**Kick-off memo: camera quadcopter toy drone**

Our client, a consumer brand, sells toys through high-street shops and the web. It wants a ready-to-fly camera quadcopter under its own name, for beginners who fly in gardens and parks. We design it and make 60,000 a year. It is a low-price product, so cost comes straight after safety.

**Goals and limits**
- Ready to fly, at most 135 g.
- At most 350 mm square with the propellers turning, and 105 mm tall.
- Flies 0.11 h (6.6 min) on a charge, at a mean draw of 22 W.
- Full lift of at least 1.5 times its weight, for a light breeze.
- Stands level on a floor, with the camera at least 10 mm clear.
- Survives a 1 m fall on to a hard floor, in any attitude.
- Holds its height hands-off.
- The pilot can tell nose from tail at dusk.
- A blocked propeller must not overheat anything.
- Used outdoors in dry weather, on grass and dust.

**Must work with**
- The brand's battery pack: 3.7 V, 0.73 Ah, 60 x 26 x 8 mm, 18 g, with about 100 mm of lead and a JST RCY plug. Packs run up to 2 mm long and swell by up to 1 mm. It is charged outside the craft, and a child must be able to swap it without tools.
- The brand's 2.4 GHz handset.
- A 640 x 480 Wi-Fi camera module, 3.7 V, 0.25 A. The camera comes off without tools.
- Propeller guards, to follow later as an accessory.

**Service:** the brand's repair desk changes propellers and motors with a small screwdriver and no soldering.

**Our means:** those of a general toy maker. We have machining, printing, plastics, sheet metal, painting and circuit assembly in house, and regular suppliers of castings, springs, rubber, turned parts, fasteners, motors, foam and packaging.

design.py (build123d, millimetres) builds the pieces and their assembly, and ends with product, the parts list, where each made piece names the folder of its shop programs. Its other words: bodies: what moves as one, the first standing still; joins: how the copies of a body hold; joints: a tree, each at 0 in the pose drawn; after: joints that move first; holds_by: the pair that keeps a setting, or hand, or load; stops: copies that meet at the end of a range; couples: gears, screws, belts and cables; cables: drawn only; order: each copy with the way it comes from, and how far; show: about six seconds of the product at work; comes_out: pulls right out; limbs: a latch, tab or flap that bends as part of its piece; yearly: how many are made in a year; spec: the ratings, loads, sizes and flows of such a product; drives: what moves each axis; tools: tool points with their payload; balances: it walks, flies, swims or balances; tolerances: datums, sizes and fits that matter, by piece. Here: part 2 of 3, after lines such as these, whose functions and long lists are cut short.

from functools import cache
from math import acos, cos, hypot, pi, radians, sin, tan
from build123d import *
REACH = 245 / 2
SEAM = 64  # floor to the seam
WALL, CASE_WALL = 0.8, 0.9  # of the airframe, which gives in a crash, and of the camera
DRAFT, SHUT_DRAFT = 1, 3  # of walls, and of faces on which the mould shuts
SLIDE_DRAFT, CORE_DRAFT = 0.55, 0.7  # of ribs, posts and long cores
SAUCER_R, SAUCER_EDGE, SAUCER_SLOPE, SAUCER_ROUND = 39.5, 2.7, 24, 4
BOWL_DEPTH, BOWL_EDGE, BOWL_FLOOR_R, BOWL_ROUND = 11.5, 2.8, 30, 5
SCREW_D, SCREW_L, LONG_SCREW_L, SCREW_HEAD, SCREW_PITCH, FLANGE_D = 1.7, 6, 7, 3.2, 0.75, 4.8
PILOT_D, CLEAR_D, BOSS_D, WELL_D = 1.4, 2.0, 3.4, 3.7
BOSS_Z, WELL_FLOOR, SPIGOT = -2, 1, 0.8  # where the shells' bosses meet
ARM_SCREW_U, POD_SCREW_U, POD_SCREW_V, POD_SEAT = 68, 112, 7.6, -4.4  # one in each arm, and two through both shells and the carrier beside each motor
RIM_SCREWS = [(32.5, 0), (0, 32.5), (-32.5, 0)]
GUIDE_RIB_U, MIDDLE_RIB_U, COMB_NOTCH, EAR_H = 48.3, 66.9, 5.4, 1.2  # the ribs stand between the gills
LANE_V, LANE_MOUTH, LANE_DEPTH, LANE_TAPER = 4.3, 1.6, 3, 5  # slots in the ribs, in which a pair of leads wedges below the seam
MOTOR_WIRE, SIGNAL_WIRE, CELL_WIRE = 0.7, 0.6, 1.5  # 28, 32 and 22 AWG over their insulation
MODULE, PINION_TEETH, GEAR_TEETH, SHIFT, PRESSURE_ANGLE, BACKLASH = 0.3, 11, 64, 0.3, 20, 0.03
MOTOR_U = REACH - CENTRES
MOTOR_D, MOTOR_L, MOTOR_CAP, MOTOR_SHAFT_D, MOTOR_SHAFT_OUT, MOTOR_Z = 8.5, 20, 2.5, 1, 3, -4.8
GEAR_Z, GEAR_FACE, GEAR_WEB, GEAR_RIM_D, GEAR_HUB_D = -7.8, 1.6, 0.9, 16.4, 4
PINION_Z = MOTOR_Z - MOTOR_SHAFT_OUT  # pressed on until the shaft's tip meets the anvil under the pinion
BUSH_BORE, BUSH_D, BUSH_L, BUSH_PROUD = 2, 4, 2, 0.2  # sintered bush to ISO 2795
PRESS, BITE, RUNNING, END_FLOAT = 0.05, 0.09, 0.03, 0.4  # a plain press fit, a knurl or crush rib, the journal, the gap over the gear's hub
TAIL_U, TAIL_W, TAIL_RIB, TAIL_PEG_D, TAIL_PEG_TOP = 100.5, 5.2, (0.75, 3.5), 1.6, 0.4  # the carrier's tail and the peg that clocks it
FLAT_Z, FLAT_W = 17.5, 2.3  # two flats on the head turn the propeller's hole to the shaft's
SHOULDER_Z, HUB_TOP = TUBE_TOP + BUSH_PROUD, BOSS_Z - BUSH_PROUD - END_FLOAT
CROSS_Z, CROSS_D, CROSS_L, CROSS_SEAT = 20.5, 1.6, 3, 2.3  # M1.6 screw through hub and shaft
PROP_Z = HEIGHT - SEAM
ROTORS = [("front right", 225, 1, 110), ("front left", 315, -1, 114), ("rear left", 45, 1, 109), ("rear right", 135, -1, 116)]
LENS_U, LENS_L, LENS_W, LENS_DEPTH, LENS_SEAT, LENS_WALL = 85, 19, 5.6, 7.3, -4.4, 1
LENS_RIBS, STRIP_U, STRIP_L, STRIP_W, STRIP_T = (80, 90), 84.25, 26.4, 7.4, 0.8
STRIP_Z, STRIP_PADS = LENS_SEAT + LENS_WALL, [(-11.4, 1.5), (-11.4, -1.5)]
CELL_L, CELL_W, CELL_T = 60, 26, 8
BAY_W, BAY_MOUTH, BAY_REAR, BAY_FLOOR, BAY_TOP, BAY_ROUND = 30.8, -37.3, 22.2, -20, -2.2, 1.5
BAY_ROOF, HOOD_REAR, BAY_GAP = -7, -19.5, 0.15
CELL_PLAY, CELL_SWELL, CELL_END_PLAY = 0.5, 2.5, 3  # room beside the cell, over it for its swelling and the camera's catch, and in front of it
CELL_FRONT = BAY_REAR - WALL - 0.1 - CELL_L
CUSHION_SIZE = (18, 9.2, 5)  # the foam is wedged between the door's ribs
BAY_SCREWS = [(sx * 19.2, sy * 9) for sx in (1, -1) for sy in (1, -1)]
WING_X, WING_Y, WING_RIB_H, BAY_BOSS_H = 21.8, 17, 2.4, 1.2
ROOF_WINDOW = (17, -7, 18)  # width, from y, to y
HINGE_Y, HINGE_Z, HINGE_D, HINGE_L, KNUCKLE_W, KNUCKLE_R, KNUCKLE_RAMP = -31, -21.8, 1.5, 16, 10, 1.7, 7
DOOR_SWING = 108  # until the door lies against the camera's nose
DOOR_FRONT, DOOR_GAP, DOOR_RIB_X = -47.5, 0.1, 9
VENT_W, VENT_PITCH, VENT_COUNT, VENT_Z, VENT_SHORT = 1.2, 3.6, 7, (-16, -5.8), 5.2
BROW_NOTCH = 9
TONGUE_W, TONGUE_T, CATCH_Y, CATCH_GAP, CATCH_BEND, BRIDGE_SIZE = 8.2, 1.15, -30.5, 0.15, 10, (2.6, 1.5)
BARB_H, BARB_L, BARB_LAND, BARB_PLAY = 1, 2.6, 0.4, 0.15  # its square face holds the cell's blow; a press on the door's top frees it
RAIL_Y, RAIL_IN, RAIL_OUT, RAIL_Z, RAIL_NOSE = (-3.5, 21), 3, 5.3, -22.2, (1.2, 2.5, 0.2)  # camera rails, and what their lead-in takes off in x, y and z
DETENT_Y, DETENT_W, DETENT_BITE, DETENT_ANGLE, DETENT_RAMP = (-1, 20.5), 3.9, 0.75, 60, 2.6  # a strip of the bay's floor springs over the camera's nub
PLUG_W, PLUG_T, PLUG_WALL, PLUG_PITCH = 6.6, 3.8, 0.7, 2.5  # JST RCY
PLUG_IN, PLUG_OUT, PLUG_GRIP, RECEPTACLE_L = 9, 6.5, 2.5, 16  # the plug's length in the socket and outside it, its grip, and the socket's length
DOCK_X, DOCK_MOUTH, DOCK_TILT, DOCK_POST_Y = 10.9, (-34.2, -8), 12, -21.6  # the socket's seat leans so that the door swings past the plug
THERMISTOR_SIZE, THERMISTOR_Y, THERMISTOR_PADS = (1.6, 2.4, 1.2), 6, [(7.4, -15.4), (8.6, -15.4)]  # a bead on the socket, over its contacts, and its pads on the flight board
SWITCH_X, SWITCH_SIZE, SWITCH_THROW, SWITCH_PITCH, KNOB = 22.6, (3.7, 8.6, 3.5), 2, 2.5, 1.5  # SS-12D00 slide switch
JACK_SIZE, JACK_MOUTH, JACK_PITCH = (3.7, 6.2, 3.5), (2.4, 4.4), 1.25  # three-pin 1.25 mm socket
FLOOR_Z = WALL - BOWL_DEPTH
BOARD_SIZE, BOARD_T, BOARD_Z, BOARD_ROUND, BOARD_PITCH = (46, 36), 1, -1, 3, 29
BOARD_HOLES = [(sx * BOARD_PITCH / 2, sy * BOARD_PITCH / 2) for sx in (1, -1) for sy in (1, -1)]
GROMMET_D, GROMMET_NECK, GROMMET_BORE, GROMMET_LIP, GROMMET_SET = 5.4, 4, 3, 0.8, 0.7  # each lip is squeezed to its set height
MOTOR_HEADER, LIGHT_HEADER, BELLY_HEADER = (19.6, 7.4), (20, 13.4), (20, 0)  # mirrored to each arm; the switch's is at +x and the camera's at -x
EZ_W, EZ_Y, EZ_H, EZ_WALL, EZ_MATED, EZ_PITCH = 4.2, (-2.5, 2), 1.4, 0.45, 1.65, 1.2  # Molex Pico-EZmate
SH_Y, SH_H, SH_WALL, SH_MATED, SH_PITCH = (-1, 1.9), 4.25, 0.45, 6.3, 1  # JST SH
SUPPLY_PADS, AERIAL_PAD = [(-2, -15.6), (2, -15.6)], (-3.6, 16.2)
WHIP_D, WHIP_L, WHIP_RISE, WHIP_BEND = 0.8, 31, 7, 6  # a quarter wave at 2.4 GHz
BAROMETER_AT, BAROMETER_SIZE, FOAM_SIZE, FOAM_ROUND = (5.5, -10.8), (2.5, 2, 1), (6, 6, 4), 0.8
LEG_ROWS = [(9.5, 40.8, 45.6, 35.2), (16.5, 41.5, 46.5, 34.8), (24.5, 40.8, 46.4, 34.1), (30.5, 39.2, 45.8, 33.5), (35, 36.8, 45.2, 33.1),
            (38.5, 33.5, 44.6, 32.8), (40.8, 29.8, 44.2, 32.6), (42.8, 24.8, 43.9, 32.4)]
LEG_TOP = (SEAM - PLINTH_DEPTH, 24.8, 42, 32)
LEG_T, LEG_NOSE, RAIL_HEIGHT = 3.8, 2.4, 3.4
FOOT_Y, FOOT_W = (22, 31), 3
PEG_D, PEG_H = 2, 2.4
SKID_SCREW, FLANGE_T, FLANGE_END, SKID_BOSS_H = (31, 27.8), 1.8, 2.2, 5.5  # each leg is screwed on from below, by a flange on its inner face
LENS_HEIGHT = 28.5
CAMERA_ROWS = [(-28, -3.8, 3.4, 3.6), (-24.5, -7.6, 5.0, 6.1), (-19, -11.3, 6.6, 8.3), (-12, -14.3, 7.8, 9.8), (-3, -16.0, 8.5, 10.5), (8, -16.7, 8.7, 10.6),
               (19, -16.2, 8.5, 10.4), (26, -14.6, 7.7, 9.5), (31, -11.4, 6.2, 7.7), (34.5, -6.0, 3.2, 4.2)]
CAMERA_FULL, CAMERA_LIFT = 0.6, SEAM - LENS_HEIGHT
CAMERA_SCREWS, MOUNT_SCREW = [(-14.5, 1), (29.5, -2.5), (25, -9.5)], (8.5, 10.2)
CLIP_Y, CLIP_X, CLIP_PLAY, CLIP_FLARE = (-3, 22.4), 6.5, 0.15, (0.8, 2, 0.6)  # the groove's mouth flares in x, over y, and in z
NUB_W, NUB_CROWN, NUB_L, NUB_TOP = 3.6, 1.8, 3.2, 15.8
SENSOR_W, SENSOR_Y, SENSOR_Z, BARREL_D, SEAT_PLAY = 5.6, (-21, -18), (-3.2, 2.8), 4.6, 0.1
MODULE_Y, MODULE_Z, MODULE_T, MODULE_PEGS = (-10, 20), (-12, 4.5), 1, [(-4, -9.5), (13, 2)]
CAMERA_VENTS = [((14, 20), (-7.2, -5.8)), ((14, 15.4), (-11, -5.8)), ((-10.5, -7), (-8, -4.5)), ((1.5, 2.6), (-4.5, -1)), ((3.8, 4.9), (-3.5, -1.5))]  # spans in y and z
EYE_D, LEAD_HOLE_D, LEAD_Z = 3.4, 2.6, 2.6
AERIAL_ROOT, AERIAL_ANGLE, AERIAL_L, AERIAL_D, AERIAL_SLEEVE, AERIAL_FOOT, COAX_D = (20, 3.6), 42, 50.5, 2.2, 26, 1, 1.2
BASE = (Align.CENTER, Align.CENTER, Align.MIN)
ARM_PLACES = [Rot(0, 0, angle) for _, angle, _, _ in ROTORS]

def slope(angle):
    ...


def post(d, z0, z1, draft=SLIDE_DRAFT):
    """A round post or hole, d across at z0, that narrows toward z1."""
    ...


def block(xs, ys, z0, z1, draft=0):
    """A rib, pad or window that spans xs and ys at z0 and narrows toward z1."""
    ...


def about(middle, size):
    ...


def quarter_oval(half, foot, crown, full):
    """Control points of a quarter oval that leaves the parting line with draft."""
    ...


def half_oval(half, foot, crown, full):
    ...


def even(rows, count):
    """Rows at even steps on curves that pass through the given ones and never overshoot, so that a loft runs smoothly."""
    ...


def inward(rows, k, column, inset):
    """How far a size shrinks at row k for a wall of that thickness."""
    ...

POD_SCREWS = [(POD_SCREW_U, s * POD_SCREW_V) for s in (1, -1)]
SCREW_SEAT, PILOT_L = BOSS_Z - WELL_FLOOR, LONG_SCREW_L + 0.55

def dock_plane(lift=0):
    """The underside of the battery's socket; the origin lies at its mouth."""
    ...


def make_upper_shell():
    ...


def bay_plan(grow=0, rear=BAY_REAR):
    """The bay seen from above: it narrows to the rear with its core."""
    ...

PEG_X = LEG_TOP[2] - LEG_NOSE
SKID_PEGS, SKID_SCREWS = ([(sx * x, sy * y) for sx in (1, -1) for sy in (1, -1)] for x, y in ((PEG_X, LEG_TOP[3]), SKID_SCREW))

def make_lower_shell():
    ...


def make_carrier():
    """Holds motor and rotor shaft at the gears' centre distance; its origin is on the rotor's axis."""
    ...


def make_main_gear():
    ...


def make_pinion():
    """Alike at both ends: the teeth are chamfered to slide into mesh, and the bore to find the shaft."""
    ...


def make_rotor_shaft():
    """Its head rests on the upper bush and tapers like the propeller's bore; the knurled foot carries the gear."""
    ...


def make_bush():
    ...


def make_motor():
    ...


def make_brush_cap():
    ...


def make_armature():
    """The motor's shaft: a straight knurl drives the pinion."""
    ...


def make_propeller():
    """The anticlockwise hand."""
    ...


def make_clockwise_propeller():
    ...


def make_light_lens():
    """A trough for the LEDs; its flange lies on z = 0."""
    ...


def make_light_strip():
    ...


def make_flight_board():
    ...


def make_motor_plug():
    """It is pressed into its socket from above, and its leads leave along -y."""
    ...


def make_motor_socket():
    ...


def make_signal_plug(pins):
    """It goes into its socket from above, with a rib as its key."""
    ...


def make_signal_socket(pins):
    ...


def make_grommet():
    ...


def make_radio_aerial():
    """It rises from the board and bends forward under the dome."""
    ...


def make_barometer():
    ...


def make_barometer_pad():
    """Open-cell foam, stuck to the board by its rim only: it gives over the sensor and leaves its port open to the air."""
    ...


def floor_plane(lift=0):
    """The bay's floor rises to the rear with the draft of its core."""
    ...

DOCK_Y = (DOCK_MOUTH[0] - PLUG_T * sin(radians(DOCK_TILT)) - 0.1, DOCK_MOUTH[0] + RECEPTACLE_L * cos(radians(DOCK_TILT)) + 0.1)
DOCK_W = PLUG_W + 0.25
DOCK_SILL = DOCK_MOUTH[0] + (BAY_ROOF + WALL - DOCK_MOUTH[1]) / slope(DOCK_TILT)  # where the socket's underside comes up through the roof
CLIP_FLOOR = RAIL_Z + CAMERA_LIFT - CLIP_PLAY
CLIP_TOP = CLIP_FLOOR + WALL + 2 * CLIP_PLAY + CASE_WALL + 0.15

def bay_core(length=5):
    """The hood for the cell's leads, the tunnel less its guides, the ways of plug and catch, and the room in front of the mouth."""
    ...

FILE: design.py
def dock_pocket():
    """The battery's socket drops in from above, between end stops and onto two sloping ribs; its leads leave by a notch."""
    with BuildPart() as pocket:
        add(block(about(DOCK_X, DOCK_W + 0.1), (DOCK_Y[0] - 0.05, DOCK_Y[1] + 0.05), 0, BAY_ROOF - 1, SLIDE_DRAFT))
        with BuildPart(mode=Mode.SUBTRACT):
            add(block(about(DOCK_X, 2 * DOCK_W), (DOCK_SILL, 0), BAY_ROOF - 2, BAY_ROOF + WALL))
            for s in (1, -1):
                add(block(about(DOCK_X + s * PLUG_PITCH / 2, WALL), (DOCK_SILL, 0), BAY_ROOF, 0, SLIDE_DRAFT))
            split(bisect_by=dock_plane(), keep=Keep.BOTTOM)
        add(block(about(DOCK_X, PLUG_PITCH + CELL_WIRE + 0.6), about(DOCK_Y[1], 4 * WALL), 0, BAY_TOP - CELL_WIRE - 0.2, DRAFT))
    return pocket.part


def camera_rail(side):
    """Its rear end is pointed, to find the camera's groove."""
    (front, rear), (narrow, long, thin) = RAIL_Y, RAIL_NOSE
    with BuildPart() as rail:
        add(block((side * RAIL_IN, side * (RAIL_IN + WALL)), RAIL_Y, BAY_FLOOR + WALL, RAIL_Z))
        with BuildPart():
            add(block((side * RAIL_IN, side * RAIL_OUT), RAIL_Y, RAIL_Z + WALL, RAIL_Z))
            split(bisect_by=Plane((side * RAIL_OUT, rear - long, 0), z_dir=(-side * long, -narrow, 0)))
            split(bisect_by=Plane((0, rear - long, RAIL_Z + WALL), z_dir=(0, -thin, -long)))
        split(bisect_by=Plane((0, rear - long, RAIL_Z), z_dir=(0, -thin, long)))
        split(bisect_by=Plane((side * RAIL_IN, 0, BAY_FLOOR + WALL), z_dir=(side, 0, slope(SLIDE_DRAFT))))
    return rail.part


def detent():
    """The tooth behind the camera's nub: a ramp lets the nub in, and a steeper face lets it out at a firm pull."""
    tip, root = NUB_TOP - CAMERA_LIFT - DETENT_BITE, BAY_FLOOR + WALL
    y = MOUNT_SCREW[0] + NUB_CROWN / 2 + DETENT_BITE / slope(DETENT_ANGLE) + 0.1
    with BuildPart() as tooth:
        with BuildSketch(Plane.YZ):
            Polygon((y - (root - tip) / slope(DETENT_ANGLE), root), (y, tip), (y + 0.4, tip), (y + 0.4 + DETENT_RAMP, root), align=None)
        extrude(amount=DETENT_W / 2, both=True)
    return tooth.part


def make_battery_bay():
    roof = BAY_ROOF + WALL
    with BuildPart() as bay:
        extrude(Plane.XY.offset(BAY_ROOF) * bay_plan(), amount=BAY_ROOF - BAY_FLOOR + 1, dir=(0, 0, -1), taper=SLIDE_DRAFT)
        extrude(Plane.XY.offset(BAY_ROOF) * bay_plan(rear=HOOD_REAR), amount=BAY_TOP - BAY_ROOF, taper=SLIDE_DRAFT)
        split(bisect_by=floor_plane())
        split(bisect_by=Plane.XZ.offset(-BAY_MOUTH), keep=Keep.BOTTOM)
        fillet([e for e in bay.edges() if abs(e.center().X) > 1 and abs(e.tangent_at().Y) > 0.9 and abs(e.center().Z - BAY_ROOF) > 1], BAY_ROUND)
        # roof and wings, with posts for the flight board and bosses for the shell's screws
        with BuildSketch(Plane.XY.offset(BAY_ROOF)):
            add(bay_plan())
            split(bisect_by=Plane.XZ.offset(0.5 - HOOD_REAR), keep=Keep.BOTTOM)
            RectangleRounded(2 * WING_X, 2 * (BAY_SCREWS[0][1] + 2.6), 2.5)
            with Locations(*BOARD_HOLES):
                Circle(WING_Y - BOARD_PITCH / 2)
        extrude(amount=WALL)
        with Locations(*BAY_SCREWS):
            add(post(BOSS_D + 0.2, BAY_ROOF, FLOOR_Z))
            add(post(BOSS_D + 0.2, roof, roof + BAY_BOSS_H))
            add(post(PILOT_D, FLOOR_Z, roof + BAY_BOSS_H), mode=Mode.SUBTRACT)
        with Locations(*BOARD_HOLES):
            add(post(FLANGE_D - 0.4, roof, BOARD_Z - GROMMET_SET))
            add(post(GROMMET_BORE, BOARD_Z - GROMMET_SET, BOARD_Z + BOARD_T + GROMMET_SET))
            add(post(PILOT_D, BOARD_Z + BOARD_T + GROMMET_SET, roof), mode=Mode.SUBTRACT)
        for s in (1, -1):  # a rib backs each wing over the switch or the camera's socket
            add(block(about(s * (WING_X - 0.7), 1), about(0, 2 * BAY_SCREWS[0][1]), roof, roof + WING_RIB_H, DRAFT))
        add(block(about(DOCK_X - 0.1, DOCK_W + 2 * WALL - 0.1), (HOOD_REAR - WALL, DOCK_Y[1] + WALL + 0.05), roof, BAY_TOP - 0.4, SLIDE_DRAFT))
        # the brow fills the lower shell's rim above the door; behind its notch a bridge takes the door's catch
        with BuildSketch(Plane.XY.offset(BAY_TOP - BAY_ROUND)):
            Circle(SAUCER_R - 0.1)
            with Locations((0, BAY_MOUTH + 2)):
                Rectangle(BAY_W - 0.3, 5, align=(Align.CENTER, Align.MAX), mode=Mode.INTERSECT)
        extrude(amount=BAY_ROUND - BAY_TOP - 0.1)
        add(block(about(0, BROW_NOTCH + 3 * WALL), (CATCH_Y - BRIDGE_SIZE[0], CATCH_Y), BAY_TOP - WALL / 2, BAY_TOP + CATCH_GAP + BRIDGE_SIZE[1]))
        add([bay_core(), dock_pocket()], mode=Mode.SUBTRACT)
        add(block(about(0, BROW_NOTCH), (-SAUCER_R, CATCH_Y - BRIDGE_SIZE[0]), BAY_TOP - WALL, 0), mode=Mode.SUBTRACT)
        add(block(about(0, ROOF_WINDOW[0]), ROOF_WINDOW[1:], 0, BAY_ROOF - 1, DRAFT), mode=Mode.SUBTRACT)
        # lugs for the door's pin, and rails for the camera with two slits that free the detent's strip
        for s in (1, -1):
            add(block((s * (KNUCKLE_W / 2 + 0.2), s * HINGE_L / 2), about(HINGE_Y, 2 * KNUCKLE_R + 0.3), BAY_FLOOR + WALL / 2, HINGE_Z - KNUCKLE_R, SLIDE_DRAFT))
            add(camera_rail(s))
            add(block((s * DETENT_W / 2, s * (RAIL_IN + 0.01)), DETENT_Y, BAY_FLOOR, BAY_FLOOR + 2 * WALL, DRAFT), mode=Mode.SUBTRACT)
        add(detent())
        with Locations((0, HINGE_Y, HINGE_Z)):
            Cylinder(HINGE_D / 2, BAY_W, rotation=(0, 90, 0), mode=Mode.SUBTRACT)
    return bay.part


DOOR_RIM = BAY_MOUTH - DOOR_GAP - HINGE_Y
DOOR_BOTTOM, DOOR_TOP = BAY_FLOOR - HINGE_Z, BAY_TOP - HINGE_Z
BARB_Y = CATCH_Y - HINGE_Y + BARB_PLAY
KNUCKLE_ROOT = KNUCKLE_W - 2 * DOOR_RIM * slope(SHUT_DRAFT) - 0.1


def tongue_plan(width, tip):
    """The catch or the knuckle seen from above: both narrow away from the door."""
    with BuildSketch() as plan:
        front = DOOR_RIM - KNUCKLE_RAMP - 0.5
        half = [width / 2 - (y - DOOR_RIM) * slope(SHUT_DRAFT) for y in (front, tip)]
        Polygon((-half[0], front), (half[0], front), (half[1], tip), (-half[1], tip), align=None)
    return plan.sketch


def knuckle_eye(side):
    """Half of the hole for the door's pin: it narrows to the middle."""
    return Plane.YZ * post(HINGE_D + 0.25, side * (KNUCKLE_W / 2 + 0.1), 0)


def make_battery_door():
    """A vented cap; its origin is on the hinge."""
    rim, depth, middle = Plane.XZ.offset(-DOOR_RIM), BAY_MOUTH - DOOR_GAP - DOOR_FRONT, (DOOR_BOTTOM + DOOR_TOP) / 2
    with BuildPart() as door:
        with BuildSketch(rim):
            with Locations((0, middle)):
                RectangleRounded(BAY_W, DOOR_TOP - DOOR_BOTTOM, BAY_ROUND + 0.3)
        extrude(amount=depth, taper=DRAFT)
        fillet(door.edges().group_by(Axis.Y)[0], BAY_ROUND - 0.1)
        with BuildSketch(rim):
            with Locations((0, middle)):
                RectangleRounded(BAY_W - 2 * WALL, DOOR_TOP - DOOR_BOTTOM - 2 * WALL, BAY_ROUND + 0.3 - WALL)
        extrude(amount=depth - WALL, taper=DRAFT, mode=Mode.SUBTRACT)
        with BuildSketch(rim):
            for k in range(VENT_COUNT):
                length = VENT_SHORT if k == VENT_COUNT // 2 else VENT_Z[1] - VENT_Z[0]
                with Locations(((k - VENT_COUNT // 2) * VENT_PITCH, VENT_Z[0] - HINGE_Z + length / 2)):
                    SlotOverall(length, VENT_W, rotation=90)
        extrude(amount=depth, mode=Mode.SUBTRACT)
        with BuildSketch(rim.offset(depth - WALL / 2)):  # two ribs with lips clasp the cushion and stop the longest cell
            with Locations(*[(s * DOOR_RIB_X, DOOR_BOTTOM + 0.6) for s in (1, -1)]):
                Rectangle(WALL + 0.2, CUSHION_SIZE[2], align=(Align.CENTER, Align.MIN))
            with Locations(*[(s * (DOOR_RIB_X - 0.3), DOOR_BOTTOM + 0.4 + CUSHION_SIZE[2]) for s in (1, -1)]):
                Rectangle(2 * WALL, WALL + 0.1, align=(Align.CENTER, Align.MIN))
        extrude(amount=CELL_FRONT - CELL_END_PLAY - DOOR_FRONT - WALL / 2, dir=(0, 1, 0), taper=SLIDE_DRAFT)
        with Locations(rim):  # a pad backs the catch's root
            add(block(about(0, TONGUE_W), (DOOR_TOP - TONGUE_T, DOOR_TOP - WALL + 0.05), 0, depth - WALL + 0.1, -DRAFT))
        with BuildPart():  # the catch tapers, so that it bends evenly
            with BuildSketch(Plane.YZ):
                Polygon((DOOR_RIM, DOOR_TOP - TONGUE_T), (BARB_Y + BARB_L, DOOR_TOP - WALL + 0.1), (BARB_Y + BARB_L, DOOR_TOP - 0.1), (BARB_Y + BARB_LAND, DOOR_TOP + BARB_H),
                        (BARB_Y, DOOR_TOP + BARB_H), (BARB_Y, DOOR_TOP + 0.07), (DOOR_RIM, DOOR_TOP), align=None)
            extrude(amount=TONGUE_W, both=True)
            extrude(tongue_plan(TONGUE_W, BARB_Y + 3), amount=2 * DOOR_TOP, mode=Mode.INTERSECT)
        with BuildPart():  # the knuckle
            with BuildSketch(Plane.YZ):
                Polygon((DOOR_RIM - KNUCKLE_RAMP, DOOR_BOTTOM + 0.3), (DOOR_RIM, -0.1), (0, -0.2), (0, KNUCKLE_R - 0.15), (DOOR_RIM, KNUCKLE_R - 0.05), (DOOR_RIM, DOOR_BOTTOM + 0.4), align=None)
                Circle(KNUCKLE_R - 0.15)
            extrude(amount=KNUCKLE_W, both=True)
            extrude(tongue_plan(KNUCKLE_ROOT, 3), amount=DOOR_TOP, both=True, mode=Mode.INTERSECT)
            add([knuckle_eye(1), knuckle_eye(-1)], mode=Mode.SUBTRACT)
    return door.part


def make_cushion():
    """Foam in the door: it keeps the cell back, and takes its blow low down, near the hinge."""
    with BuildPart() as cushion:
        with BuildSketch():
            RectangleRounded(*CUSHION_SIZE[:2], FOAM_ROUND)
        extrude(amount=CUSHION_SIZE[2])
    return cushion.part


def make_battery():
    """The pouch cell; its origin is the middle of the lower front edge."""
    with BuildPart() as cell:
        Box(CELL_W, CELL_L, CELL_T, align=(Align.CENTER, Align.MIN, Align.MIN))
        fillet(cell.edges().filter_by(Axis.Y), 1.5)
    return cell.part


def make_battery_plug():
    """Its origin lies under the socket's mouth."""
    with BuildPart() as plug:
        add(block(about(0, PLUG_W - 2 * PLUG_WALL), (-PLUG_OUT, PLUG_IN), PLUG_WALL, PLUG_T - PLUG_WALL))
        add(block(about(0, PLUG_W), (-PLUG_OUT, PLUG_GRIP - PLUG_OUT), PLUG_WALL, PLUG_T - PLUG_WALL))
        chamfer(plug.edges().filter_by(Axis.Y).group_by(Axis.Z)[-1], 0.6)
    return plug.part


def make_battery_socket():
    with BuildPart() as socket:
        add(block(about(0, PLUG_W), (0, RECEPTACLE_L), 0, PLUG_T))
        add(make_battery_plug(), mode=Mode.SUBTRACT)
    return socket.part


def make_thermistor():
    """A bead with a flat foot, glued to the battery's socket."""
    with BuildPart() as bead:
        Box(*THERMISTOR_SIZE, align=BASE)
        fillet(bead.edges().group_by(Axis.Z)[-1], 0.4)
    return bead.part


def make_switch():
    with BuildPart() as switch:
        Box(*SWITCH_SIZE, align=BASE)
        Box(KNOB + 0.1, KNOB + SWITCH_THROW, 1, align=BASE, mode=Mode.SUBTRACT)
        with Locations((0, 0, SWITCH_SIZE[2])):
            with GridLocations(0, SWITCH_PITCH, 1, 3):
                Box(0.4, 0.6, 2, align=BASE)
    return switch.part


def make_switch_knob():
    with BuildPart() as knob:
        add(block(about(0, KNOB), about(0, KNOB), 0.95, -3))
    return knob.part


def make_camera_socket():
    with BuildPart() as socket:
        Box(*JACK_SIZE, align=BASE)
        Box(*JACK_MOUTH, JACK_SIZE[2] - 0.7, align=BASE, mode=Mode.SUBTRACT)
    return socket.part


def make_camera_plug():
    with BuildPart() as plug:
        add(block(about(0, JACK_MOUTH[0]), about(0, JACK_MOUTH[1]), JACK_SIZE[2] - 0.7, -2.5))
        add(block(about(0, JACK_MOUTH[0] + 0.6), about(0, JACK_MOUTH[1] + 0.8), -1.7, -2.5))
    return plug.part


# ---------------------------------------------------------------- Skid

def leg_section(z, inner, outer, y):
    """The leg is thickest just inside its round outer edge, where the mould parts."""
    with BuildSketch(Plane((outer - LEG_NOSE, y, z), x_dir=(0, -1, 0), z_dir=(0, 0, 1))) as section:
        with BuildLine():
            for crown, full in ((LEG_NOSE, 0.6), (inner - outer + LEG_NOSE, 0.7)):
                points = quarter_oval(LEG_T / 2, 0, crown, full)
                Bezier(*points)
                Bezier(*[(-a, b) for a, b in points])
        make_face()
    return section.sketch


def flange_corners():
    """The flange's outline, from the leg's thickest line round the screw to its inner edge."""
    (x, y), (_, inner, _, middle) = SKID_SCREW, LEG_TOP
    return [(PEG_X - 0.2, middle), (PEG_X - 0.2, middle - LEG_T / 2 + 0.1), (x + 1, y - FLANGE_END), (x - FLANGE_END, y - FLANGE_END + 0.3), (inner + 1, middle)]


def make_skid():
    knee, inner, outer, y = LEG_ROWS[0]
    bend = knee - RAIL_HEIGHT
    with BuildPart() as skid:
        loft([leg_section(*row) for row in even(LEG_ROWS, 14)])
        loft([leg_section(*LEG_ROWS[-1]), leg_section(*LEG_TOP)], ruled=True)
        revolve(leg_section(*LEG_ROWS[0]), Axis((0, y - bend, knee), (-1, 0, 0)), 90)
        extrude(skid.faces().filter_by(Plane.XZ)[0], amount=y - bend, dir=(0, -1, 0))
        for way in (1, -1):
            with BuildSketch(Plane.YZ.offset(outer - LEG_NOSE)):
                with Locations((sum(FOOT_Y) / 2, 0)):
                    RectangleRounded(FOOT_Y[1] - FOOT_Y[0], RAIL_HEIGHT + 0.5, 0.8, align=(Align.CENTER, Align.MIN))
            extrude(amount=FOOT_W / 2, dir=(way, 0, 0))
        with Locations((PEG_X, LEG_TOP[3])):
            add(post(PEG_D, LEG_TOP[0], LEG_TOP[0] + PEG_H, 0))
        chamfer(skid.edges().sort_by(Axis.Z)[-1], 0.3)
        with BuildPart():
            with BuildSketch(Plane.XY.offset(LEG_TOP[0])):
                Polygon(*reversed(flange_corners()), align=None)
                with Locations(SKID_SCREW):
                    Circle(CLEAR_D / 2, mode=Mode.SUBTRACT)
            extrude(amount=2 * FLANGE_T, dir=(0, 0, -1))
            split(bisect_by=Plane((SKID_SCREW[0] + SCREW_HEAD / 2, 0, LEG_TOP[0] - FLANGE_T), z_dir=(slope(SLIDE_DRAFT), 0, 1)))
        mirror(about=Plane.XZ)
    return skid.part


# ---------------------------------------------------------------- Camera

def across(side):
    """The camera's parting plane, seen from that side: its x is the product's y, its y is up, for side 1."""
    return Plane((0, 0, 0), x_dir=(0, 1, 0), z_dir=(side, 0, 0))


@cache
def camera_body(inset=0):
    """The +x half of the camera; with an inset, the room inside."""
    rows, sections = even(CAMERA_ROWS, 18), []
    for k, (y, *sizes) in enumerate(rows):
        bottom, top, half = (size - way * inward(rows, k, column, inset) for size, way, column in zip(sizes, (-1, 1, 1), (1, 2, 3)))
        plane = Plane((0, y, (bottom + top) / 2), x_dir=(0, 0, 1), z_dir=(0, 1, 0))
        sections.append(plane * half_oval((top - bottom) / 2, -0.2 if inset else 0, half, CAMERA_FULL))
    with BuildPart() as body:
        loft(sections)
        if inset:
            add(block((-1, 20), (CAMERA_ROWS[0][0] + inset, CAMERA_ROWS[-1][0] - inset), -20, 20), mode=Mode.INTERSECT)
    return body.part


def aerial_plane():
    return Plane((0, *AERIAL_ROOT), x_dir=(1, 0, 0), z_dir=(0, cos(radians(AERIAL_ANGLE)), sin(radians(AERIAL_ANGLE))))


def clip_groove():
    """Where one of the bay's rails slides in, by a flared mouth."""
    (mouth, end), (wide, long, high) = (CLIP_Y[0] - 0.4, RAIL_Y[1] + CLIP_PLAY), CLIP_FLARE
    low, top, lip, throat = CLIP_FLOOR - 0.05, CLIP_FLOOR + WALL + 2 * CLIP_PLAY, RAIL_IN + WALL + CLIP_PLAY, CLIP_Y[0] + long
    with BuildPart() as groove:
        with BuildSketch(Plane.YZ):
            Polygon((mouth, low - high), (CLIP_Y[0], low - high), (throat, low), (end, low), (end, top), (throat, top), (CLIP_Y[0], top + high), (mouth, top + high), align=None)
        extrude(amount=RAIL_OUT + CLIP_PLAY, taper=SLIDE_DRAFT)
        with BuildSketch(Plane.XY.offset(CLIP_FLOOR + 0.5)):
            Polygon((0, mouth), (lip + wide, mouth), (lip + wide, CLIP_Y[0]), (lip, throat), (lip, end), (0, end), align=None)
        extrude(amount=NUB_TOP - CLIP_FLOOR)
        with Locations(Plane.YZ):
            add(block((mouth, end), (0, 2 * CLIP_TOP), 0, CLIP_X, DRAFT), mode=Mode.INTERSECT)
    return groove.part


def nub_window():
    """A gap in each lip, through which the mould reaches the nub's side."""
    return Plane.YZ * block(about(MOUNT_SCREW[0], NUB_L + 0.7), (CLIP_FLOOR - 0.3, 2 * NUB_TOP), CLIP_X + 0.5, NUB_W / 2, SHUT_DRAFT)


def seam_holes():
    """For the lens, the lead and the aerial."""
    nose, tail = CAMERA_ROWS[0][0], CAMERA_ROWS[-1][0]
    return [Plane.XZ * post(EYE_D + 0.1, 1 - nose, -2 - nose, 0), Plane.XZ * Pos(0, LEAD_Z) * post(LEAD_HOLE_D, -tail - 1, 3.5 - tail, 0), aerial_plane() * post(COAX_D + 0.1, 2, 10, 0)]


def sensor_seat():
    """A notched rib round the sensor's head, and one behind it that keeps the barrel against the nose."""
    (front, rear), (low, high), (boss_y, boss_z) = SENSOR_Y, SENSOR_Z, CAMERA_SCREWS[0]
    with BuildPart() as seat:
        with Locations(Plane.YZ):
            add(block((front + 0.4, front + 0.5 + CASE_WALL), (-14, 10), 10, 0.1, SLIDE_DRAFT))
            add(block((front - 1, rear), (low - 2 * SEAT_PLAY, high + 2 * SEAT_PLAY), 0, SENSOR_W / 2 + SEAT_PLAY, SHUT_DRAFT), mode=Mode.SUBTRACT)
            add(block((rear + SEAT_PLAY / 2, boss_y - 1), about(boss_z, CASE_WALL + 0.1), 10, 0.1, SLIDE_DRAFT))
    return seat.part


def camera_half(boss_d):
    """What both halves share: the skin, the mount with its nub, the sensor's seat, posts for the module and the screws."""
    under, knee = CLIP_FLOOR - CASE_WALL - 0.1, NUB_TOP - (NUB_L - NUB_CROWN) / 2 * slope(DETENT_ANGLE)
    with BuildPart() as half:
        add(camera_body())
        with Locations(Plane.YZ):
            add(block(CLIP_Y, (under, CLIP_TOP), 0, CLIP_X, SLIDE_DRAFT))
            for span in ((CLIP_Y[0] + 0.2, CLIP_Y[0] + 1.6), about(MOUNT_SCREW[0], boss_d), (CLIP_Y[1] - 1.6, CLIP_Y[1] - 0.2)):
                add(block(span, (4, under + 0.5), 0, CLIP_X - 0.2, SLIDE_DRAFT))
        add([clip_groove(), nub_window()], mode=Mode.SUBTRACT)
        with BuildSketch(Plane.YZ):
            flank = [(NUB_L / 2, CLIP_FLOOR - 0.3), (NUB_L / 2, knee), (NUB_CROWN / 2, NUB_TOP)]
            Polygon(*[(MOUNT_SCREW[0] + y, z) for y, z in flank], *[(MOUNT_SCREW[0] - y, z) for y, z in reversed(flank)], align=None)
        extrude(amount=NUB_W / 2, taper=SLIDE_DRAFT)
        with BuildPart(mode=Mode.SUBTRACT):
            add(camera_body(CASE_WALL))
            with Locations(*[Plane.YZ * Pos(y, z) for y, z in CAMERA_SCREWS]):
                add(post(boss_d + 0.2, 12, -1), mode=Mode.SUBTRACT)
            with Locations(*[Plane.YZ * Pos(y, z) for y, z in MODULE_PEGS]):
                add(post(2.8, 12, MODULE_T / 2 + 0.05), mode=Mode.SUBTRACT)
            add(sensor_seat(), mode=Mode.SUBTRACT)
        add(seam_holes(), mode=Mode.SUBTRACT)
    return half.part


def make_camera_left():
    """The half that the screws pass through, with the vents."""
    with BuildPart() as half:
        add(camera_half(WELL_D + 2 * CASE_WALL + 0.2))
        with Locations(*[Plane.YZ * Pos(y, z) for y, z in (*CAMERA_SCREWS, MOUNT_SCREW)]):
            add(post(WELL_D + 0.1, 12, WELL_FLOOR), mode=Mode.SUBTRACT)
            add(post(CLEAR_D, 0, WELL_FLOOR, 0), mode=Mode.SUBTRACT)
        with Locations(Plane.YZ):
            for ys, zs in CAMERA_VENTS:
                add(block(ys, zs, 4, 12), mode=Mode.SUBTRACT)
    return half.part


def make_camera_right():
    """The half that takes the screws and carries the module on two pegs."""
    with BuildPart() as half:
        add(camera_half(BOSS_D + 0.2))
        with Locations(*[Plane.YZ * Pos(y, z) for y, z in (*CAMERA_SCREWS, MOUNT_SCREW)]):
            add(post(PILOT_D, 0, SCREW_L - WELL_FLOOR + 0.6), mode=Mode.SUBTRACT)
        with Locations(*[Plane.YZ * Pos(y, z) for y, z in MODULE_PEGS]):
            add(post(1.3, MODULE_T, 0, 0))
        mirror(about=Plane.YZ, mode=Mode.REPLACE)
    return half.part


def make_camera_module():
    """Board with its radio's can, the ribbon, the sensor and its lens."""
    nose = CAMERA_ROWS[0][0]
    with BuildPart() as module:
        add(block(about(0, MODULE_T), MODULE_Y, *MODULE_Z))
        add(block((0, 2.2), (-1, 10), -10, 2.5))
        add(block(about(0, 0.6), (-19, MODULE_Y[0]), -5.5, -2.5))
        add(block(about(0, SENSOR_W), SENSOR_Y, *SENSOR_Z))
        add(aerial_plane() * post(COAX_D + 0.4, -1.5, AERIAL_FOOT, 0))
        with Locations(Plane.XZ):
            add(post(BARREL_D, -SENSOR_Y[0], -nose - CASE_WALL - SEAT_PLAY, 0))
            add(post(EYE_D, -SENSOR_Y[0], -nose - 0.1, 0))
        with Locations(*[Plane.YZ * Pos(y, z) for y, z in MODULE_PEGS]):
            add(post(1.5, -1, 1, 0), mode=Mode.SUBTRACT)
    return module.part


def make_aerial():
    with BuildPart() as aerial:
        add(post(COAX_D, AERIAL_FOOT, AERIAL_L, 0))
        add(post(AERIAL_D, AERIAL_L - AERIAL_SLEEVE, AERIAL_L, 0))
    return aerial.part


# ---------------------------------------------------------------- Standard parts

def pan_screw(d, length, head_d, head_h, point):
    """A cross-recessed pan head screw: the head bears on z = 0."""
    with BuildPart() as screw:
        Cylinder(head_d / 2, head_h, align=BASE)
        fillet(screw.edges().sort_by(Axis.Z)[-1], head_h / 2)
        add(post(d, 0, point - length, 0))
        add(post(d, point - length, -length, 27))
        for xs, ys in ((0.5, 0.12), (0.12, 0.5)):
            add(block(about(0, xs * head_d), about(0, ys * head_d), head_h, head_h / 2), mode=Mode.SUBTRACT)
    return screw.part


def make_screw():
    return pan_screw(SCREW_D, SCREW_L, SCREW_HEAD, 1.4, 1.35)


def make_long_screw():
    return pan_screw(SCREW_D, LONG_SCREW_L, SCREW_HEAD, 1.4, 1.35)


def make_board_screw():
    """Its flange seats on the post and holds the grommet."""
    with BuildPart() as screw:
        add([make_screw(), post(FLANGE_D, 0, 0.4, 0)])
    return screw.part


def make_propeller_screw():
    return pan_screw(CROSS_D, CROSS_L, SCREW_HEAD, 1.3, 0.2)


def make_hinge_pin():
    """Its plain end goes in first; the knurl bites in the near lug."""
    with BuildPart() as pin:
        Cylinder(HINGE_D / 2, HINGE_L, align=BASE)
        chamfer(pin.edges().sort_by(Axis.Z)[0], 0.3)
        add(post(HINGE_D + BITE, HINGE_L, (HINGE_L + KNUCKLE_W) / 2 + 0.4, 0))  # drawn smooth, over its crests
    return pin.part


# ---------------------------------------------------------------- Places

BODY = Pos(0, 0, SEAM)
ARMS = [BODY * turn for turn in ARM_PLACES]
PODS = [arm * Pos(REACH, 0, 0) for arm in ARMS]
MOTORS = [arm * Pos(MOTOR_U, 0, MOTOR_Z) for arm in ARMS]
SPINDLES = [pod * Rot(0, 0, blade - angle) for pod, (_, angle, _, blade) in zip(PODS, ROTORS)]
STRIPS = [arm * Pos(STRIP_U, 0, STRIP_Z + STRIP_T) * Rot(180, 0, 0) for arm in ARMS]
BOARD = BODY * Pos(0, 0, BOARD_Z)
CELL = BODY * floor_plane(WALL).location * Pos(0, CELL_FRONT - BAY_MOUTH, 0)
PLUG = BODY * dock_plane().location
CUSHION = BODY * Pos(0, DOOR_FRONT + WALL + CUSHION_SIZE[1] / 2, BAY_FLOOR + WALL - 0.1)
QUADRANTS = [(round(2 ** 0.5 * cos(radians(angle))), round(2 ** 0.5 * sin(radians(angle)))) for _, angle, _, _ in ROTORS]
MOTOR_PORTS = [BOARD * Pos(sx * MOTOR_HEADER[0], sy * MOTOR_HEADER[1], BOARD_T) * Rot(0, 0, 90 * sx) for sx, sy in QUADRANTS]
LIGHT_PORTS = [BOARD * Pos(sx * LIGHT_HEADER[0], sy * LIGHT_HEADER[1], BOARD_T) * Rot(0, 0, -90 * sx) for sx, sy in QUADRANTS]
BELLY_PORTS = [BOARD * Pos(sx * BELLY_HEADER[0], BELLY_HEADER[1], BOARD_T) * Rot(0, 0, -90 * sx) for sx in (1, -1)]
HINGE = BODY * Pos(0, HINGE_Y, HINGE_Z)
SWITCH, JACK = BODY * Pos(SWITCH_X, 0, FLOOR_Z), BODY * Pos(-SWITCH_X, 0, FLOOR_Z)
CAMERA = Pos(0, 0, LENS_HEIGHT)
UPWARD = Rot(180, 0, 0)

if __name__ == "__main__":
    carrier, gear, pinion, shaft, bush = make_carrier(), make_main_gear(), make_pinion(), make_rotor_shaft(), make_bush()
    motor, brush_cap, armature = make_motor(), make_brush_cap(), make_armature()
    anticlockwise, clockwise = make_propeller(), make_clockwise_propeller()
    skid, lens, strip, grommet, screw, cross_screw = make_skid(), make_light_lens(), make_light_strip(), make_grommet(), make_screw(), make_propeller_screw()
    long_screw, board_screw = make_long_screw(), make_board_screw()
    motor_socket, light_socket, belly_socket = make_motor_socket(), make_signal_socket(2), make_signal_socket(3)
    motor_plug, light_plug, belly_plug = make_motor_plug(), make_signal_plug(2), make_signal_plug(3)
    assembly = Compound(children=[
        BODY * make_lower_shell(),  # Lower shell-1
        BODY * make_upper_shell(),  # Upper shell-1
        *[Rot(0, 0, turn) * skid for turn in (0, 180)],  # Skid
        BODY * make_battery_bay(),  # Battery bay-1
        HINGE * make_battery_door(),  # Battery door-1
        HINGE * Rot(0, 90, 0) * Pos(0, 0, -HINGE_L / 2) * make_hinge_pin(),  # Hinge pin-1
        CUSHION * make_cushion(),  # Battery cushion-1
        CELL * make_battery(),  # Battery-1
        PLUG * make_battery_plug(),  # Battery plug-1
        PLUG * make_battery_socket(),  # Battery socket-1
        PLUG * Pos(0, THERMISTOR_Y, PLUG_T) * make_thermistor(),  # Socket thermistor-1
        SWITCH * make_switch(),  # Power switch-1
        SWITCH * Pos(0, -SWITCH_THROW / 2, 0) * make_switch_knob(),  # Switch knob-1
        JACK * make_camera_socket(),  # Camera socket-1
        JACK * make_camera_plug(),  # Camera plug-1
        BOARD * make_flight_board(),  # Flight board-1
        *[BOARD * Pos(x, y) * grommet for x, y in BOARD_HOLES],  # Grommet
        BOARD * Pos(*AERIAL_PAD, BOARD_T) * make_radio_aerial(),  # Radio aerial-1
        BOARD * Pos(*BAROMETER_AT, BOARD_T) * make_barometer(),  # Barometer-1

        BOARD * Pos(*BAROMETER_AT, BOARD_T) * make_barometer_pad(),  # Barometer pad-1
        *[port * motor_socket for port in MOTOR_PORTS],  # Motor socket
        *[port * motor_plug for port in MOTOR_PORTS],  # Motor plug
        *[port * light_socket for port in LIGHT_PORTS],  # Light socket
        *[port * light_plug for port in LIGHT_PORTS],  # Light plug
        *[port * belly_socket for port in BELLY_PORTS],  # Belly lead socket
        *[port * belly_plug for port in BELLY_PORTS],  # Belly lead plug
        *[arm * Pos(LENS_U, 0, LENS_SEAT) * lens for arm in ARMS],  # Light lens
        *[place * strip for place in STRIPS[:2]],  # Red light board
        *[place * strip for place in STRIPS[2:]],  # Green light board
        *[pod * carrier for pod in PODS],  # Motor carrier
        *[pod * Pos(0, 0, z) * bush for pod in PODS for z in (BOSS_Z - BUSH_PROUD, SHOULDER_Z - BUSH_L)],  # Bush
        *[place * motor for place in MOTORS[0::2]],  # CCW motor
        *[place * brush_cap for place in MOTORS[0::2]],  # CCW brush cap
        *[place * armature for place in MOTORS[0::2]],  # CCW motor shaft
        *[place * motor for place in MOTORS[1::2]],  # CW motor
        *[place * brush_cap for place in MOTORS[1::2]],  # CW brush cap
        *[place * armature for place in MOTORS[1::2]],  # CW motor shaft
        *[place * Pos(0, 0, PINION_Z - MOTOR_Z) * pinion for place in MOTORS],  # Pinion
        *[pod * Pos(0, 0, GEAR_Z) * Rot(0, 0, 180 / GEAR_TEETH) * gear for pod in PODS],  # Main gear
        *[spindle * shaft for spindle in SPINDLES],  # Rotor shaft
        SPINDLES[0] * Pos(0, 0, PROP_Z) * anticlockwise,  # Red CCW propeller-1
        SPINDLES[1] * Pos(0, 0, PROP_Z) * clockwise,  # Red CW propeller-1
        SPINDLES[2] * Pos(0, 0, PROP_Z) * anticlockwise,  # Grey CCW propeller-1
        SPINDLES[3] * Pos(0, 0, PROP_Z) * clockwise,  # Grey CW propeller-1
        *[spindle * Pos(0, hand * CROSS_SEAT, CROSS_Z) * Rot(-90 * hand, 0, 0) * cross_screw for spindle, (_, _, hand, _) in zip(SPINDLES, ROTORS)],  # Propeller screw, thread lock
        CAMERA * make_camera_left(),  # Camera case left-1
        CAMERA * make_camera_right(),  # Camera case right-1
        CAMERA * make_camera_module(),  # Camera module-1
        CAMERA * aerial_plane().location * make_aerial(),  # Camera aerial-1
        *[Pos(x, y, LEG_TOP[0] - FLANGE_T) * UPWARD * long_screw for x, y in SKID_SCREWS],  # Skid screw
        *[BODY * Pos(x, y, -BOWL_DEPTH) * UPWARD * screw for x, y in BAY_SCREWS],  # Bay screw
        *[BOARD * Pos(x, y, BOARD_T + GROMMET_SET) * board_screw for x, y in BOARD_HOLES],  # Board screw
        *[arm * Pos(ARM_SCREW_U, 0, SCREW_SEAT) * UPWARD * long_screw for arm in ARMS],  # Shell screw
        *[arm * Pos(u, v, POD_SEAT) * UPWARD * long_screw for arm in ARMS for u, v in POD_SCREWS],  # Shell screw
        *[BODY * Pos(x, y, SCREW_SEAT) * UPWARD * long_screw for x, y in RIM_SCREWS],  # Shell screw
        *[CAMERA * Pos(WELL_FLOOR, y, z) * Rot(0, 90, 0) * screw for y, z in (*CAMERA_SCREWS, MOUNT_SCREW)],  # Camera screw
    ])


def moulded(folder, material, finish):
    return {"folder": folder, "material": material, "finish": finish}


def on_arm(k, u, v, z):
    return list((ARMS[k] * Pos(u, v, z)).position)


def at(place, x=0, y=0, z=0):
    return list((place * Pos(x, y, z)).position)


def copies(name, count):
    return [f"{name}-{k + 1}" for k in range(count)]


RED, GREY, WHITE, BLACK = "#f0201c plastic", "#5c5c62 plastic", "white plastic", "black plastic"
UP, DOWN = [0, 0, 1], [0, 0, -1]
CROSS_SCREW = "Propeller screw, thread lock"
MOTOR = "coreless brushed motor 8520, 8.5 x 20 mm, knurled shaft 1 x 3, 3.7 V 2.5 A, {}"
SWITCH_NAME, PLUG_NAME, JACK_NAME = "slide switch SS-12D00 0.5 A", "JST RCY two-pin plug and socket, keyed", "three-pin 1.25 mm plug and socket, keyed, 1 A"
HEADERS = {"Motor": (4, "Molex Pico-EZmate two-pin plug and socket, keyed, 3 A", 0.04), "Light": (4, "JST SH two-pin plug and socket, keyed, 1 A", 0.04),
           "Belly lead": (2, "JST SH three-pin plug and socket, keyed, 1 A", 0.05)}  # count, name, grams of each half
BOARD_SOCKETS, BOARD_PLUGS = ([copy for use, (count, _, _) in HEADERS.items() for copy in copies(f"{use} {half}", count)] for half in ("socket", "plug"))
CAMERA_NAME = "Wi-Fi camera module 640 x 480 with lens and aerial, 3.7 V 0.25 A"
PROPELLERS = ["Red CCW propeller-1", "Red CW propeller-1", "Grey CCW propeller-1", "Grey CW propeller-1"]
LIGHT_BOARDS = copies("Red light board", 2) + copies("Green light board", 2)
# A motor's sense is named as seen from its shaft. It hangs shaft down and the mesh turns it round again, so each drives the propeller of its own name.
CANS, BRUSH_CAPS, ARMATURES = ([f"{'CCW' if hand > 0 else 'CW'} {part}-{k // 2 + 1}" for k, (_, _, hand, _) in enumerate(ROTORS)] for part in ("motor", "brush cap", "motor shaft"))
NAMES = [name for name, *_ in ROTORS]


def lead(d, colour, *points, on="frame"):
    return {"d": d, "finish": f"{colour} plastic", "through": [[on, point] for point in points]}


def arm_leads(k):
    """The motor's pair is wedged in the slots on one side of the bosses and the light's pair in those on the other."""
    (sx, sy), leads = QUADRANTS[k], []
    side, deep = -sx * sy, 0.9 - LANE_DEPTH
    for pole, colour in zip((-1, 1), ("white", "black") if ROTORS[k][2] > 0 else ("red", "blue")):
        apart = pole * (MOTOR_WIRE / 2 - 0.03)
        v, pin = side * LANE_V + apart, pole * EZ_PITCH / 2
        way = [(28.5, side * 11.2 + apart, 1.2), (34, side * 8.5 + apart, 0.8), (40, side * 5.4 + apart, 0), (GUIDE_RIB_U - 2.5, v, -1.4), (GUIDE_RIB_U + 2.5, v, -1.5), (MIDDLE_RIB_U - 2.5, v, -1.5),
               (ARM_SCREW_U + 2.5, v, -1.5), (LENS_RIBS[0], side * 2.7 + apart, -1.4), (LENS_RIBS[1], side * 2.7 + apart, -1.4), (TAIL_U - 3, v, -1.5), (TAIL_U, v, -1.4), (TAIL_U + 1.8, v, -0.4),
               (TAIL_U + 3, side * 3.8 + apart, 2), (TAIL_U + 4, side * 2 + apart, 3.6), (MOTOR_U - 5.5, side * 0.2 + apart, 5), (MOTOR_U - 4.8, apart, 7.5), (MOTOR_U - 4.8, apart, 10.5),
               (MOTOR_U - 4.8, apart, 13), (MOTOR_U - 4.1, apart, 15), (MOTOR_U - 2.2, apart, 15.75), (MOTOR_U - 0.4, apart, 15.5)]
        leads.append(lead(MOTOR_WIRE, colour, *(at(MOTOR_PORTS[k], pin, EZ_Y[0] - y, EZ_MATED - MOTOR_WIRE) for y in (0, 2)), *(on_arm(k, *point) for point in way)))
    for pole, (pad_u, pad_v), colour in zip((-1, 1), STRIP_PADS, ("red", "black")):
        apart = pole * (SIGNAL_WIRE / 2 - 0.02)
        v, pin = -side * LANE_V + apart, pole * SH_PITCH / 2
        way = [(27.5, side * 3.6 + apart, 8.6), (32, side * 0.6 + apart, 6.8), (38, -side * 3 + apart, 2.4), (GUIDE_RIB_U - 2.5, v, deep), (GUIDE_RIB_U + 2.5, v, deep), (MIDDLE_RIB_U - 2.5, v, deep),
               (ARM_SCREW_U + 1, v, deep), (ARM_SCREW_U + 3, 0.8 * v, -0.6), (STRIP_U + pad_u - 0.4, (0.4 * v - 2 * pad_v) / 3, 0.2)]
        leads.append(lead(SIGNAL_WIRE, colour, *(at(LIGHT_PORTS[k], pin, y, SH_MATED + z) for y, z in ((0.6, 0), (0.9, 1.4))), *(on_arm(k, *point) for point in way), at(STRIPS[k], pad_u, pad_v)))
    return leads


def belly_lead(k, pin, start, colour):
    """From the switch or the camera's socket, round the board's edge to its plug."""
    arch = [(5.2, -1.8), (6.8, 2.6), (5.8, 6.6), (3.4, 8.8), (1.1, 8), (0.6, SH_MATED)]
    return lead(SIGNAL_WIRE, colour, start, *(at(BELLY_PORTS[k], pin * SH_PITCH, y, z) for y, z in arch))


def body_leads():
    """Battery, switch and camera."""
    leads, tail = [], CAMERA_ROWS[-1][0]
    # The cell's 100 mm of lead lie in one turn under the hood and cross the door to the plug; they let the cell come right out before it is unplugged.
    turn = [(-11, -41.5, -12), (-8, -44.6, -11.8), (-3.6, -43.6, -10.6), (-1.6, -39.5, -8.6), (-1.5, -33, -8), (-1.6, -27, -7.9), (-3.6, -22.9, -7.6), (-7.4, -21.6, -7.2), (-11.2, -22.9, -6.8),
            (-13, -27, -6.5), (-13, -33, -6.3), (-12.8, -39.5, -6.4), (-10.8, -43.8, -6.9), (-6, -45.4, -7.3), (0, -45.6, -7.8)]
    for s, pad, colour in zip((1, -1), SUPPLY_PADS, ("red", "black")):
        pole, stack = s * PLUG_PITCH / 2, s * (CELL_WIRE / 2 + 0.05)
        cable = lead(CELL_WIRE, colour, *(at(BODY, x, y, z + stack) for x, y, z in turn), at(BODY, DOCK_X + pole - 4.4, -45.6, -8.2 + stack), at(BODY, DOCK_X + pole - 1.2, -44.3, -8.2 + stack / 2),
                     at(PLUG, pole, -PLUG_OUT, PLUG_T / 2))
        cable["through"].insert(0, ["cell", at(CELL, -11.4, 0, CELL_T - 2.3 + stack)])
        leads.append(cable)
        # The socket's short leads turn under the board to J1.
        bow = [(DOCK_X + pole - 0.9 - s * 0.3, -14.8, -3.2), (8.6 + s, -9.6 + s * 0.7, -4.4), (4.4 - s * 0.2, -7.2 + s * 0.9, -5.1), (0.7 - s * 1.2, -9.8 + s * 0.4, -4.9), (0.9 * pad[0], -13.6, -3.8)]
        leads.append(lead(CELL_WIRE, colour, at(PLUG, pole, RECEPTACLE_L, PLUG_T / 2), *(at(BODY, *point) for point in bow), at(BOARD, *pad)))
    # The thermistor's pair passes beside the ribs that hold the socket down.
    for s, pad in zip((-1, 1), THERMISTOR_PADS):
        apart = s * (SIGNAL_WIRE / 2 + 0.05)
        way = [(9.5, -25.2, -0.9), (7.9, -21.6, 1.2), (7.9, -18.8, 2.6), (8, -16.8, 2)]
        leads.append(lead(SIGNAL_WIRE, "white", at(PLUG, apart, THERMISTOR_Y + THERMISTOR_SIZE[1] / 2, PLUG_T + THERMISTOR_SIZE[2] / 2),
                          *(at(BODY, x + apart, y, z) for x, y, z in way), at(BOARD, *pad, BOARD_T)))
    for pin, y in ((-1, SWITCH_PITCH), (0, 0)):
        leads.append(belly_lead(0, pin, at(SWITCH, 0, y, SWITCH_SIZE[2] + 2), "red"))
    # Inside the camera its lead wraps round the tail's boss, which takes a pull off the module.
    wrap = [(tail + 3, 3), (tail + 1, LEAD_Z + 0.3), (33.7, 2.1), (32.9, 0.2), (32.85, -2.5), (31.9, -5), (29.5, -6), (27, -5), (24, -2.8)]
    for lane, colour in zip((-1, 0, 1), ("red", "yellow", "black")):
        pin, abreast = lane * JACK_PITCH, -lane * 0.65
        leads.append(belly_lead(1, lane, at(JACK, 0, pin, JACK_SIZE[2]), colour))
        leads.append(lead(SIGNAL_WIRE, colour, at(JACK, 0, pin, -2.5), at(JACK, 0.6, pin + 2, -9), at(CAMERA, -18 - abreast, 18, 7), at(CAMERA, -12 - abreast, tail + 3, 4),
                          at(CAMERA, -4, tail + 7.5 + abreast, 3.4), *(at(CAMERA, abreast, y, z) for y, z in wrap), at(CAMERA, abreast / 2, MODULE_Y[1], -1 + lane)))
    return leads


def drive_steps(k):
    """One drive is built aside and set onto its peg in the pod. The motor goes in last, while the gear is free to turn into mesh."""
    n, name = k + 1, NAMES[k]
    return [
        {"group": f"{name} motor", "steps": [{"put": [CANS[k], BRUSH_CAPS[k], ARMATURES[k]]}, {"put": [f"Pinion-{n}"], "from": DOWN, "travel": 8}]},
        {"group": f"{name} drive", "steps": [
            {"put": [f"Motor carrier-{n}"]},
            {"put": [f"Bush-{2 * n - 1}"], "from": DOWN, "travel": 8},
            {"put": [f"Bush-{2 * n}"], "from": UP, "travel": 8},
            {"put": [f"Rotor shaft-{n}"], "from": UP, "travel": 25},
            {"put": [f"Main gear-{n}"], "from": DOWN, "travel": 10},
            {"put": [f"@{name} motor"], "from": UP, "travel": 25}]},
        {"put": [f"@{name} drive"], "from": UP, "travel": 15},
    ]


product = {
    "name": "Camera quadcopter toy drone",
    "yearly": 60000,
    "pieces": {
        "Lower shell": moulded("lower_shell", "PP", RED),
        "Upper shell": moulded("upper_shell", "PP", RED),
        "Skid": moulded("skid", "PP", BLACK),
        "Battery bay": moulded("battery_bay", "PP", RED),
        "Battery door": moulded("battery_door", "PP", RED),
        "Motor carrier": moulded("motor_carrier", "PA6", RED),
        "Main gear": moulded("main_gear", "acetal (POM)", WHITE),
        "Pinion": moulded("pinion", "PA6", WHITE),
        "Rotor shaft": {"folder": "rotor_shaft", "material": "stainless steel 304", "finish": "stainless steel",
                        "threads": [{"male": False, "d": CROSS_D, "pitch": 0.35, "from": [0, FLAT_W / 2, CROSS_Z], "to": [0, -FLAT_W / 2, CROSS_Z]}]},
        "Red CCW propeller": moulded("propeller_ccw", "PP", RED),
        "Red CW propeller": moulded("propeller_cw", "PP", RED),
        "Grey CCW propeller": moulded("propeller_ccw", "PP", GREY),
        "Grey CW propeller": moulded("propeller_cw", "PP", GREY),
        "Light lens": moulded("light_lens", "PC", "clear"),
        "Camera case left": moulded("camera_left", "ABS", WHITE),
        "Camera case right": moulded("camera_right", "ABS", WHITE),
        "Flight board": {"folder": "flight_board", "material": "FR4", "finish": "green plastic"},
        "Red light board": {"folder": "red_light_board", "material": "FR4", "finish": WHITE},
        "Green light board": {"folder": "green_light_board", "material": "FR4", "finish": WHITE},
        "Barometer pad": {"folder": "barometer_pad", "material": "foam", "finish": "black foam"},
        "Battery cushion": {"folder": "battery_cushion", "material": "foam", "finish": "black foam"},
        **{f"{use} {half}": {"bought": name, "finish": WHITE, "material": "PA6", "grams": grams} for use, (_, name, grams) in HEADERS.items() for half in ("socket", "plug")},
        "Radio aerial": {"bought": f"insulated copper wire 28 AWG x {WHIP_L}, 2.4 GHz aerial", "finish": "grey plastic", "grams": 0.04},
        "Barometer": {"bought": "BMP280 barometric pressure sensor", "finish": "steel", "grams": 0.02},
        **{f"{sense} {part}": {"bought": MOTOR.format(sense), "finish": finish, "material": material, "grams": grams}
           for sense in ("CW", "CCW") for part, finish, material, grams in (("motor", "nickel", "steel", 4.55), ("brush cap", "#d8d830 plastic", "PA6", 0.2), ("motor shaft", "steel", "steel", 0.13))},
        "Bush": {"bought": "oiled sintered bronze bush 2 x 4 x 2, ISO 2795", "material": "sintered bronze", "finish": "bronze", "grams": 0.12},
        "Grommet": {"bought": f"silicone damping grommet {GROMMET_BORE} x {GROMMET_NECK} x {GROMMET_D}", "material": "silicone", "finish": "black rubber", "grams": 0.04},
        "Battery": {"bought": "LiPo battery 1S 3.7 V 0.73 Ah 25C, with protection circuit and thermistor", "finish": "#2050b0 plastic", "grams": 18},
        "Battery plug": {"bought": PLUG_NAME, "finish": RED, "material": "PA6", "grams": 0.3},
        "Battery socket": {"bought": PLUG_NAME, "finish": RED, "material": "PA6", "grams": 0.3},
        "Socket thermistor": {"bought": "NTC thermistor bead 10 kilohm, with insulated leads", "finish": BLACK, "grams": 0.03},
        "Power switch": {"bought": SWITCH_NAME, "finish": "steel", "grams": 0.25},
        "Switch knob": {"bought": SWITCH_NAME, "finish": BLACK, "grams": 0.02},
        "Camera socket": {"bought": JACK_NAME, "finish": WHITE, "material": "PA6", "grams": 0.08},
        "Camera plug": {"bought": JACK_NAME, "finish": WHITE, "material": "PA6", "grams": 0.07},
        "Camera module": {"bought": CAMERA_NAME, "finish": BLACK, "grams": 2.5},
        "Camera aerial": {"bought": CAMERA_NAME, "finish": "dark grey plastic", "grams": 0.3},
        "Hinge pin": {"bought": f"hinge pin {HINGE_D} x {HINGE_L}, knurled at one end", "material": "stainless steel 304", "finish": "stainless steel"},
        CROSS_SCREW: {"bought": f"ISO7045 M{CROSS_D}x{CROSS_L}", "finish": "blackened steel"},
        **{f"{place} screw": {"bought": f"TAPPING {SCREW_D}x{length}", "finish": "zinc steel"}
           for place, length in (("Bay", SCREW_L), ("Camera", SCREW_L), ("Shell", LONG_SCREW_L), ("Skid", LONG_SCREW_L))},
        "Board screw": {"bought": f"washer-head tapping screw PWA {SCREW_D} x {SCREW_L}", "material": "steel", "finish": "zinc steel",
                        "threads": [{"male": True, "d": SCREW_D, "pitch": -SCREW_PITCH, "from": [0, 0, 0], "to": [0, 0, -SCREW_L]}]},
    },
    "bodies": {
        "frame": ["Lower shell-1"],
        **{f"{name} rotor": [PROPELLERS[k], *(f"{part}-{k + 1}" for part in ("Rotor shaft", "Main gear", CROSS_SCREW))] for k, name in enumerate(NAMES)},
        **{f"{name} armature": [ARMATURES[k], f"Pinion-{k + 1}"] for k, name in enumerate(NAMES)},
        "door": ["Battery door-1", "Battery cushion-1"],
        "cell": ["Battery-1"],
        "knob": ["Switch knob-1"],
    },
    "joins": [
        *[[f"Bush-{k + 1}", f"Motor carrier-{k // 2 + 1}", "press"] for k in range(8)],
        *[[CANS[k], f"Motor carrier-{k + 1}", "press"] for k in range(4)],
        *[[f"Pinion-{k + 1}", ARMATURES[k], "press"] for k in range(4)],
        *[[f"Main gear-{k + 1}", f"Rotor shaft-{k + 1}", "press"] for k in range(4)],
        ["Hinge pin-1", "Battery bay-1", "press"],
        *[[part, "Flight board-1", "solder"] for part in ("Barometer-1", "Radio aerial-1", *BOARD_SOCKETS)],
        ["Camera aerial-1", "Camera module-1", "solder"],
        ["Barometer pad-1", "Flight board-1", "glue"],
        ["Socket thermistor-1", "Battery socket-1", "glue"],
        *[[f"Camera case {side}-1", "Battery bay-1", "snap"] for side in ("left", "right")],
    ],
    "joints": [
        *[{"name": f"{name} rotor", "type": "hinge", "on": "frame", "moves": f"{name} rotor", "at": at(PODS[k]), "axis": [0, 0, hand]} for k, (name, _, hand, _) in enumerate(ROTORS)],
        *[{"name": f"{name} motor", "type": "hinge", "on": "frame", "moves": f"{name} armature", "at": at(MOTORS[k]), "axis": [0, 0, hand]} for k, (name, _, hand, _) in enumerate(ROTORS)],
        {"name": "door", "type": "hinge", "on": "frame", "moves": "door", "at": at(HINGE), "axis": [1, 0, 0], "range": [0, DOOR_SWING], "after": {"catch": CATCH_BEND},
         "holds_by": ["Battery door-1", "Battery bay-1"]},
        {"name": "cell", "type": "slide", "on": "frame", "moves": "cell", "at": at(CELL), "axis": list(-CELL.y_axis.direction), "range": [0, CELL_L],
         "after": {"door": DOOR_SWING}, "comes_out": True},
        {"name": "switch", "type": "slide", "on": "frame", "moves": "knob", "at": at(SWITCH), "axis": [0, 1, 0], "range": [0, SWITCH_THROW], "holds_by": ["Switch knob-1", "Power switch-1"]},
    ],
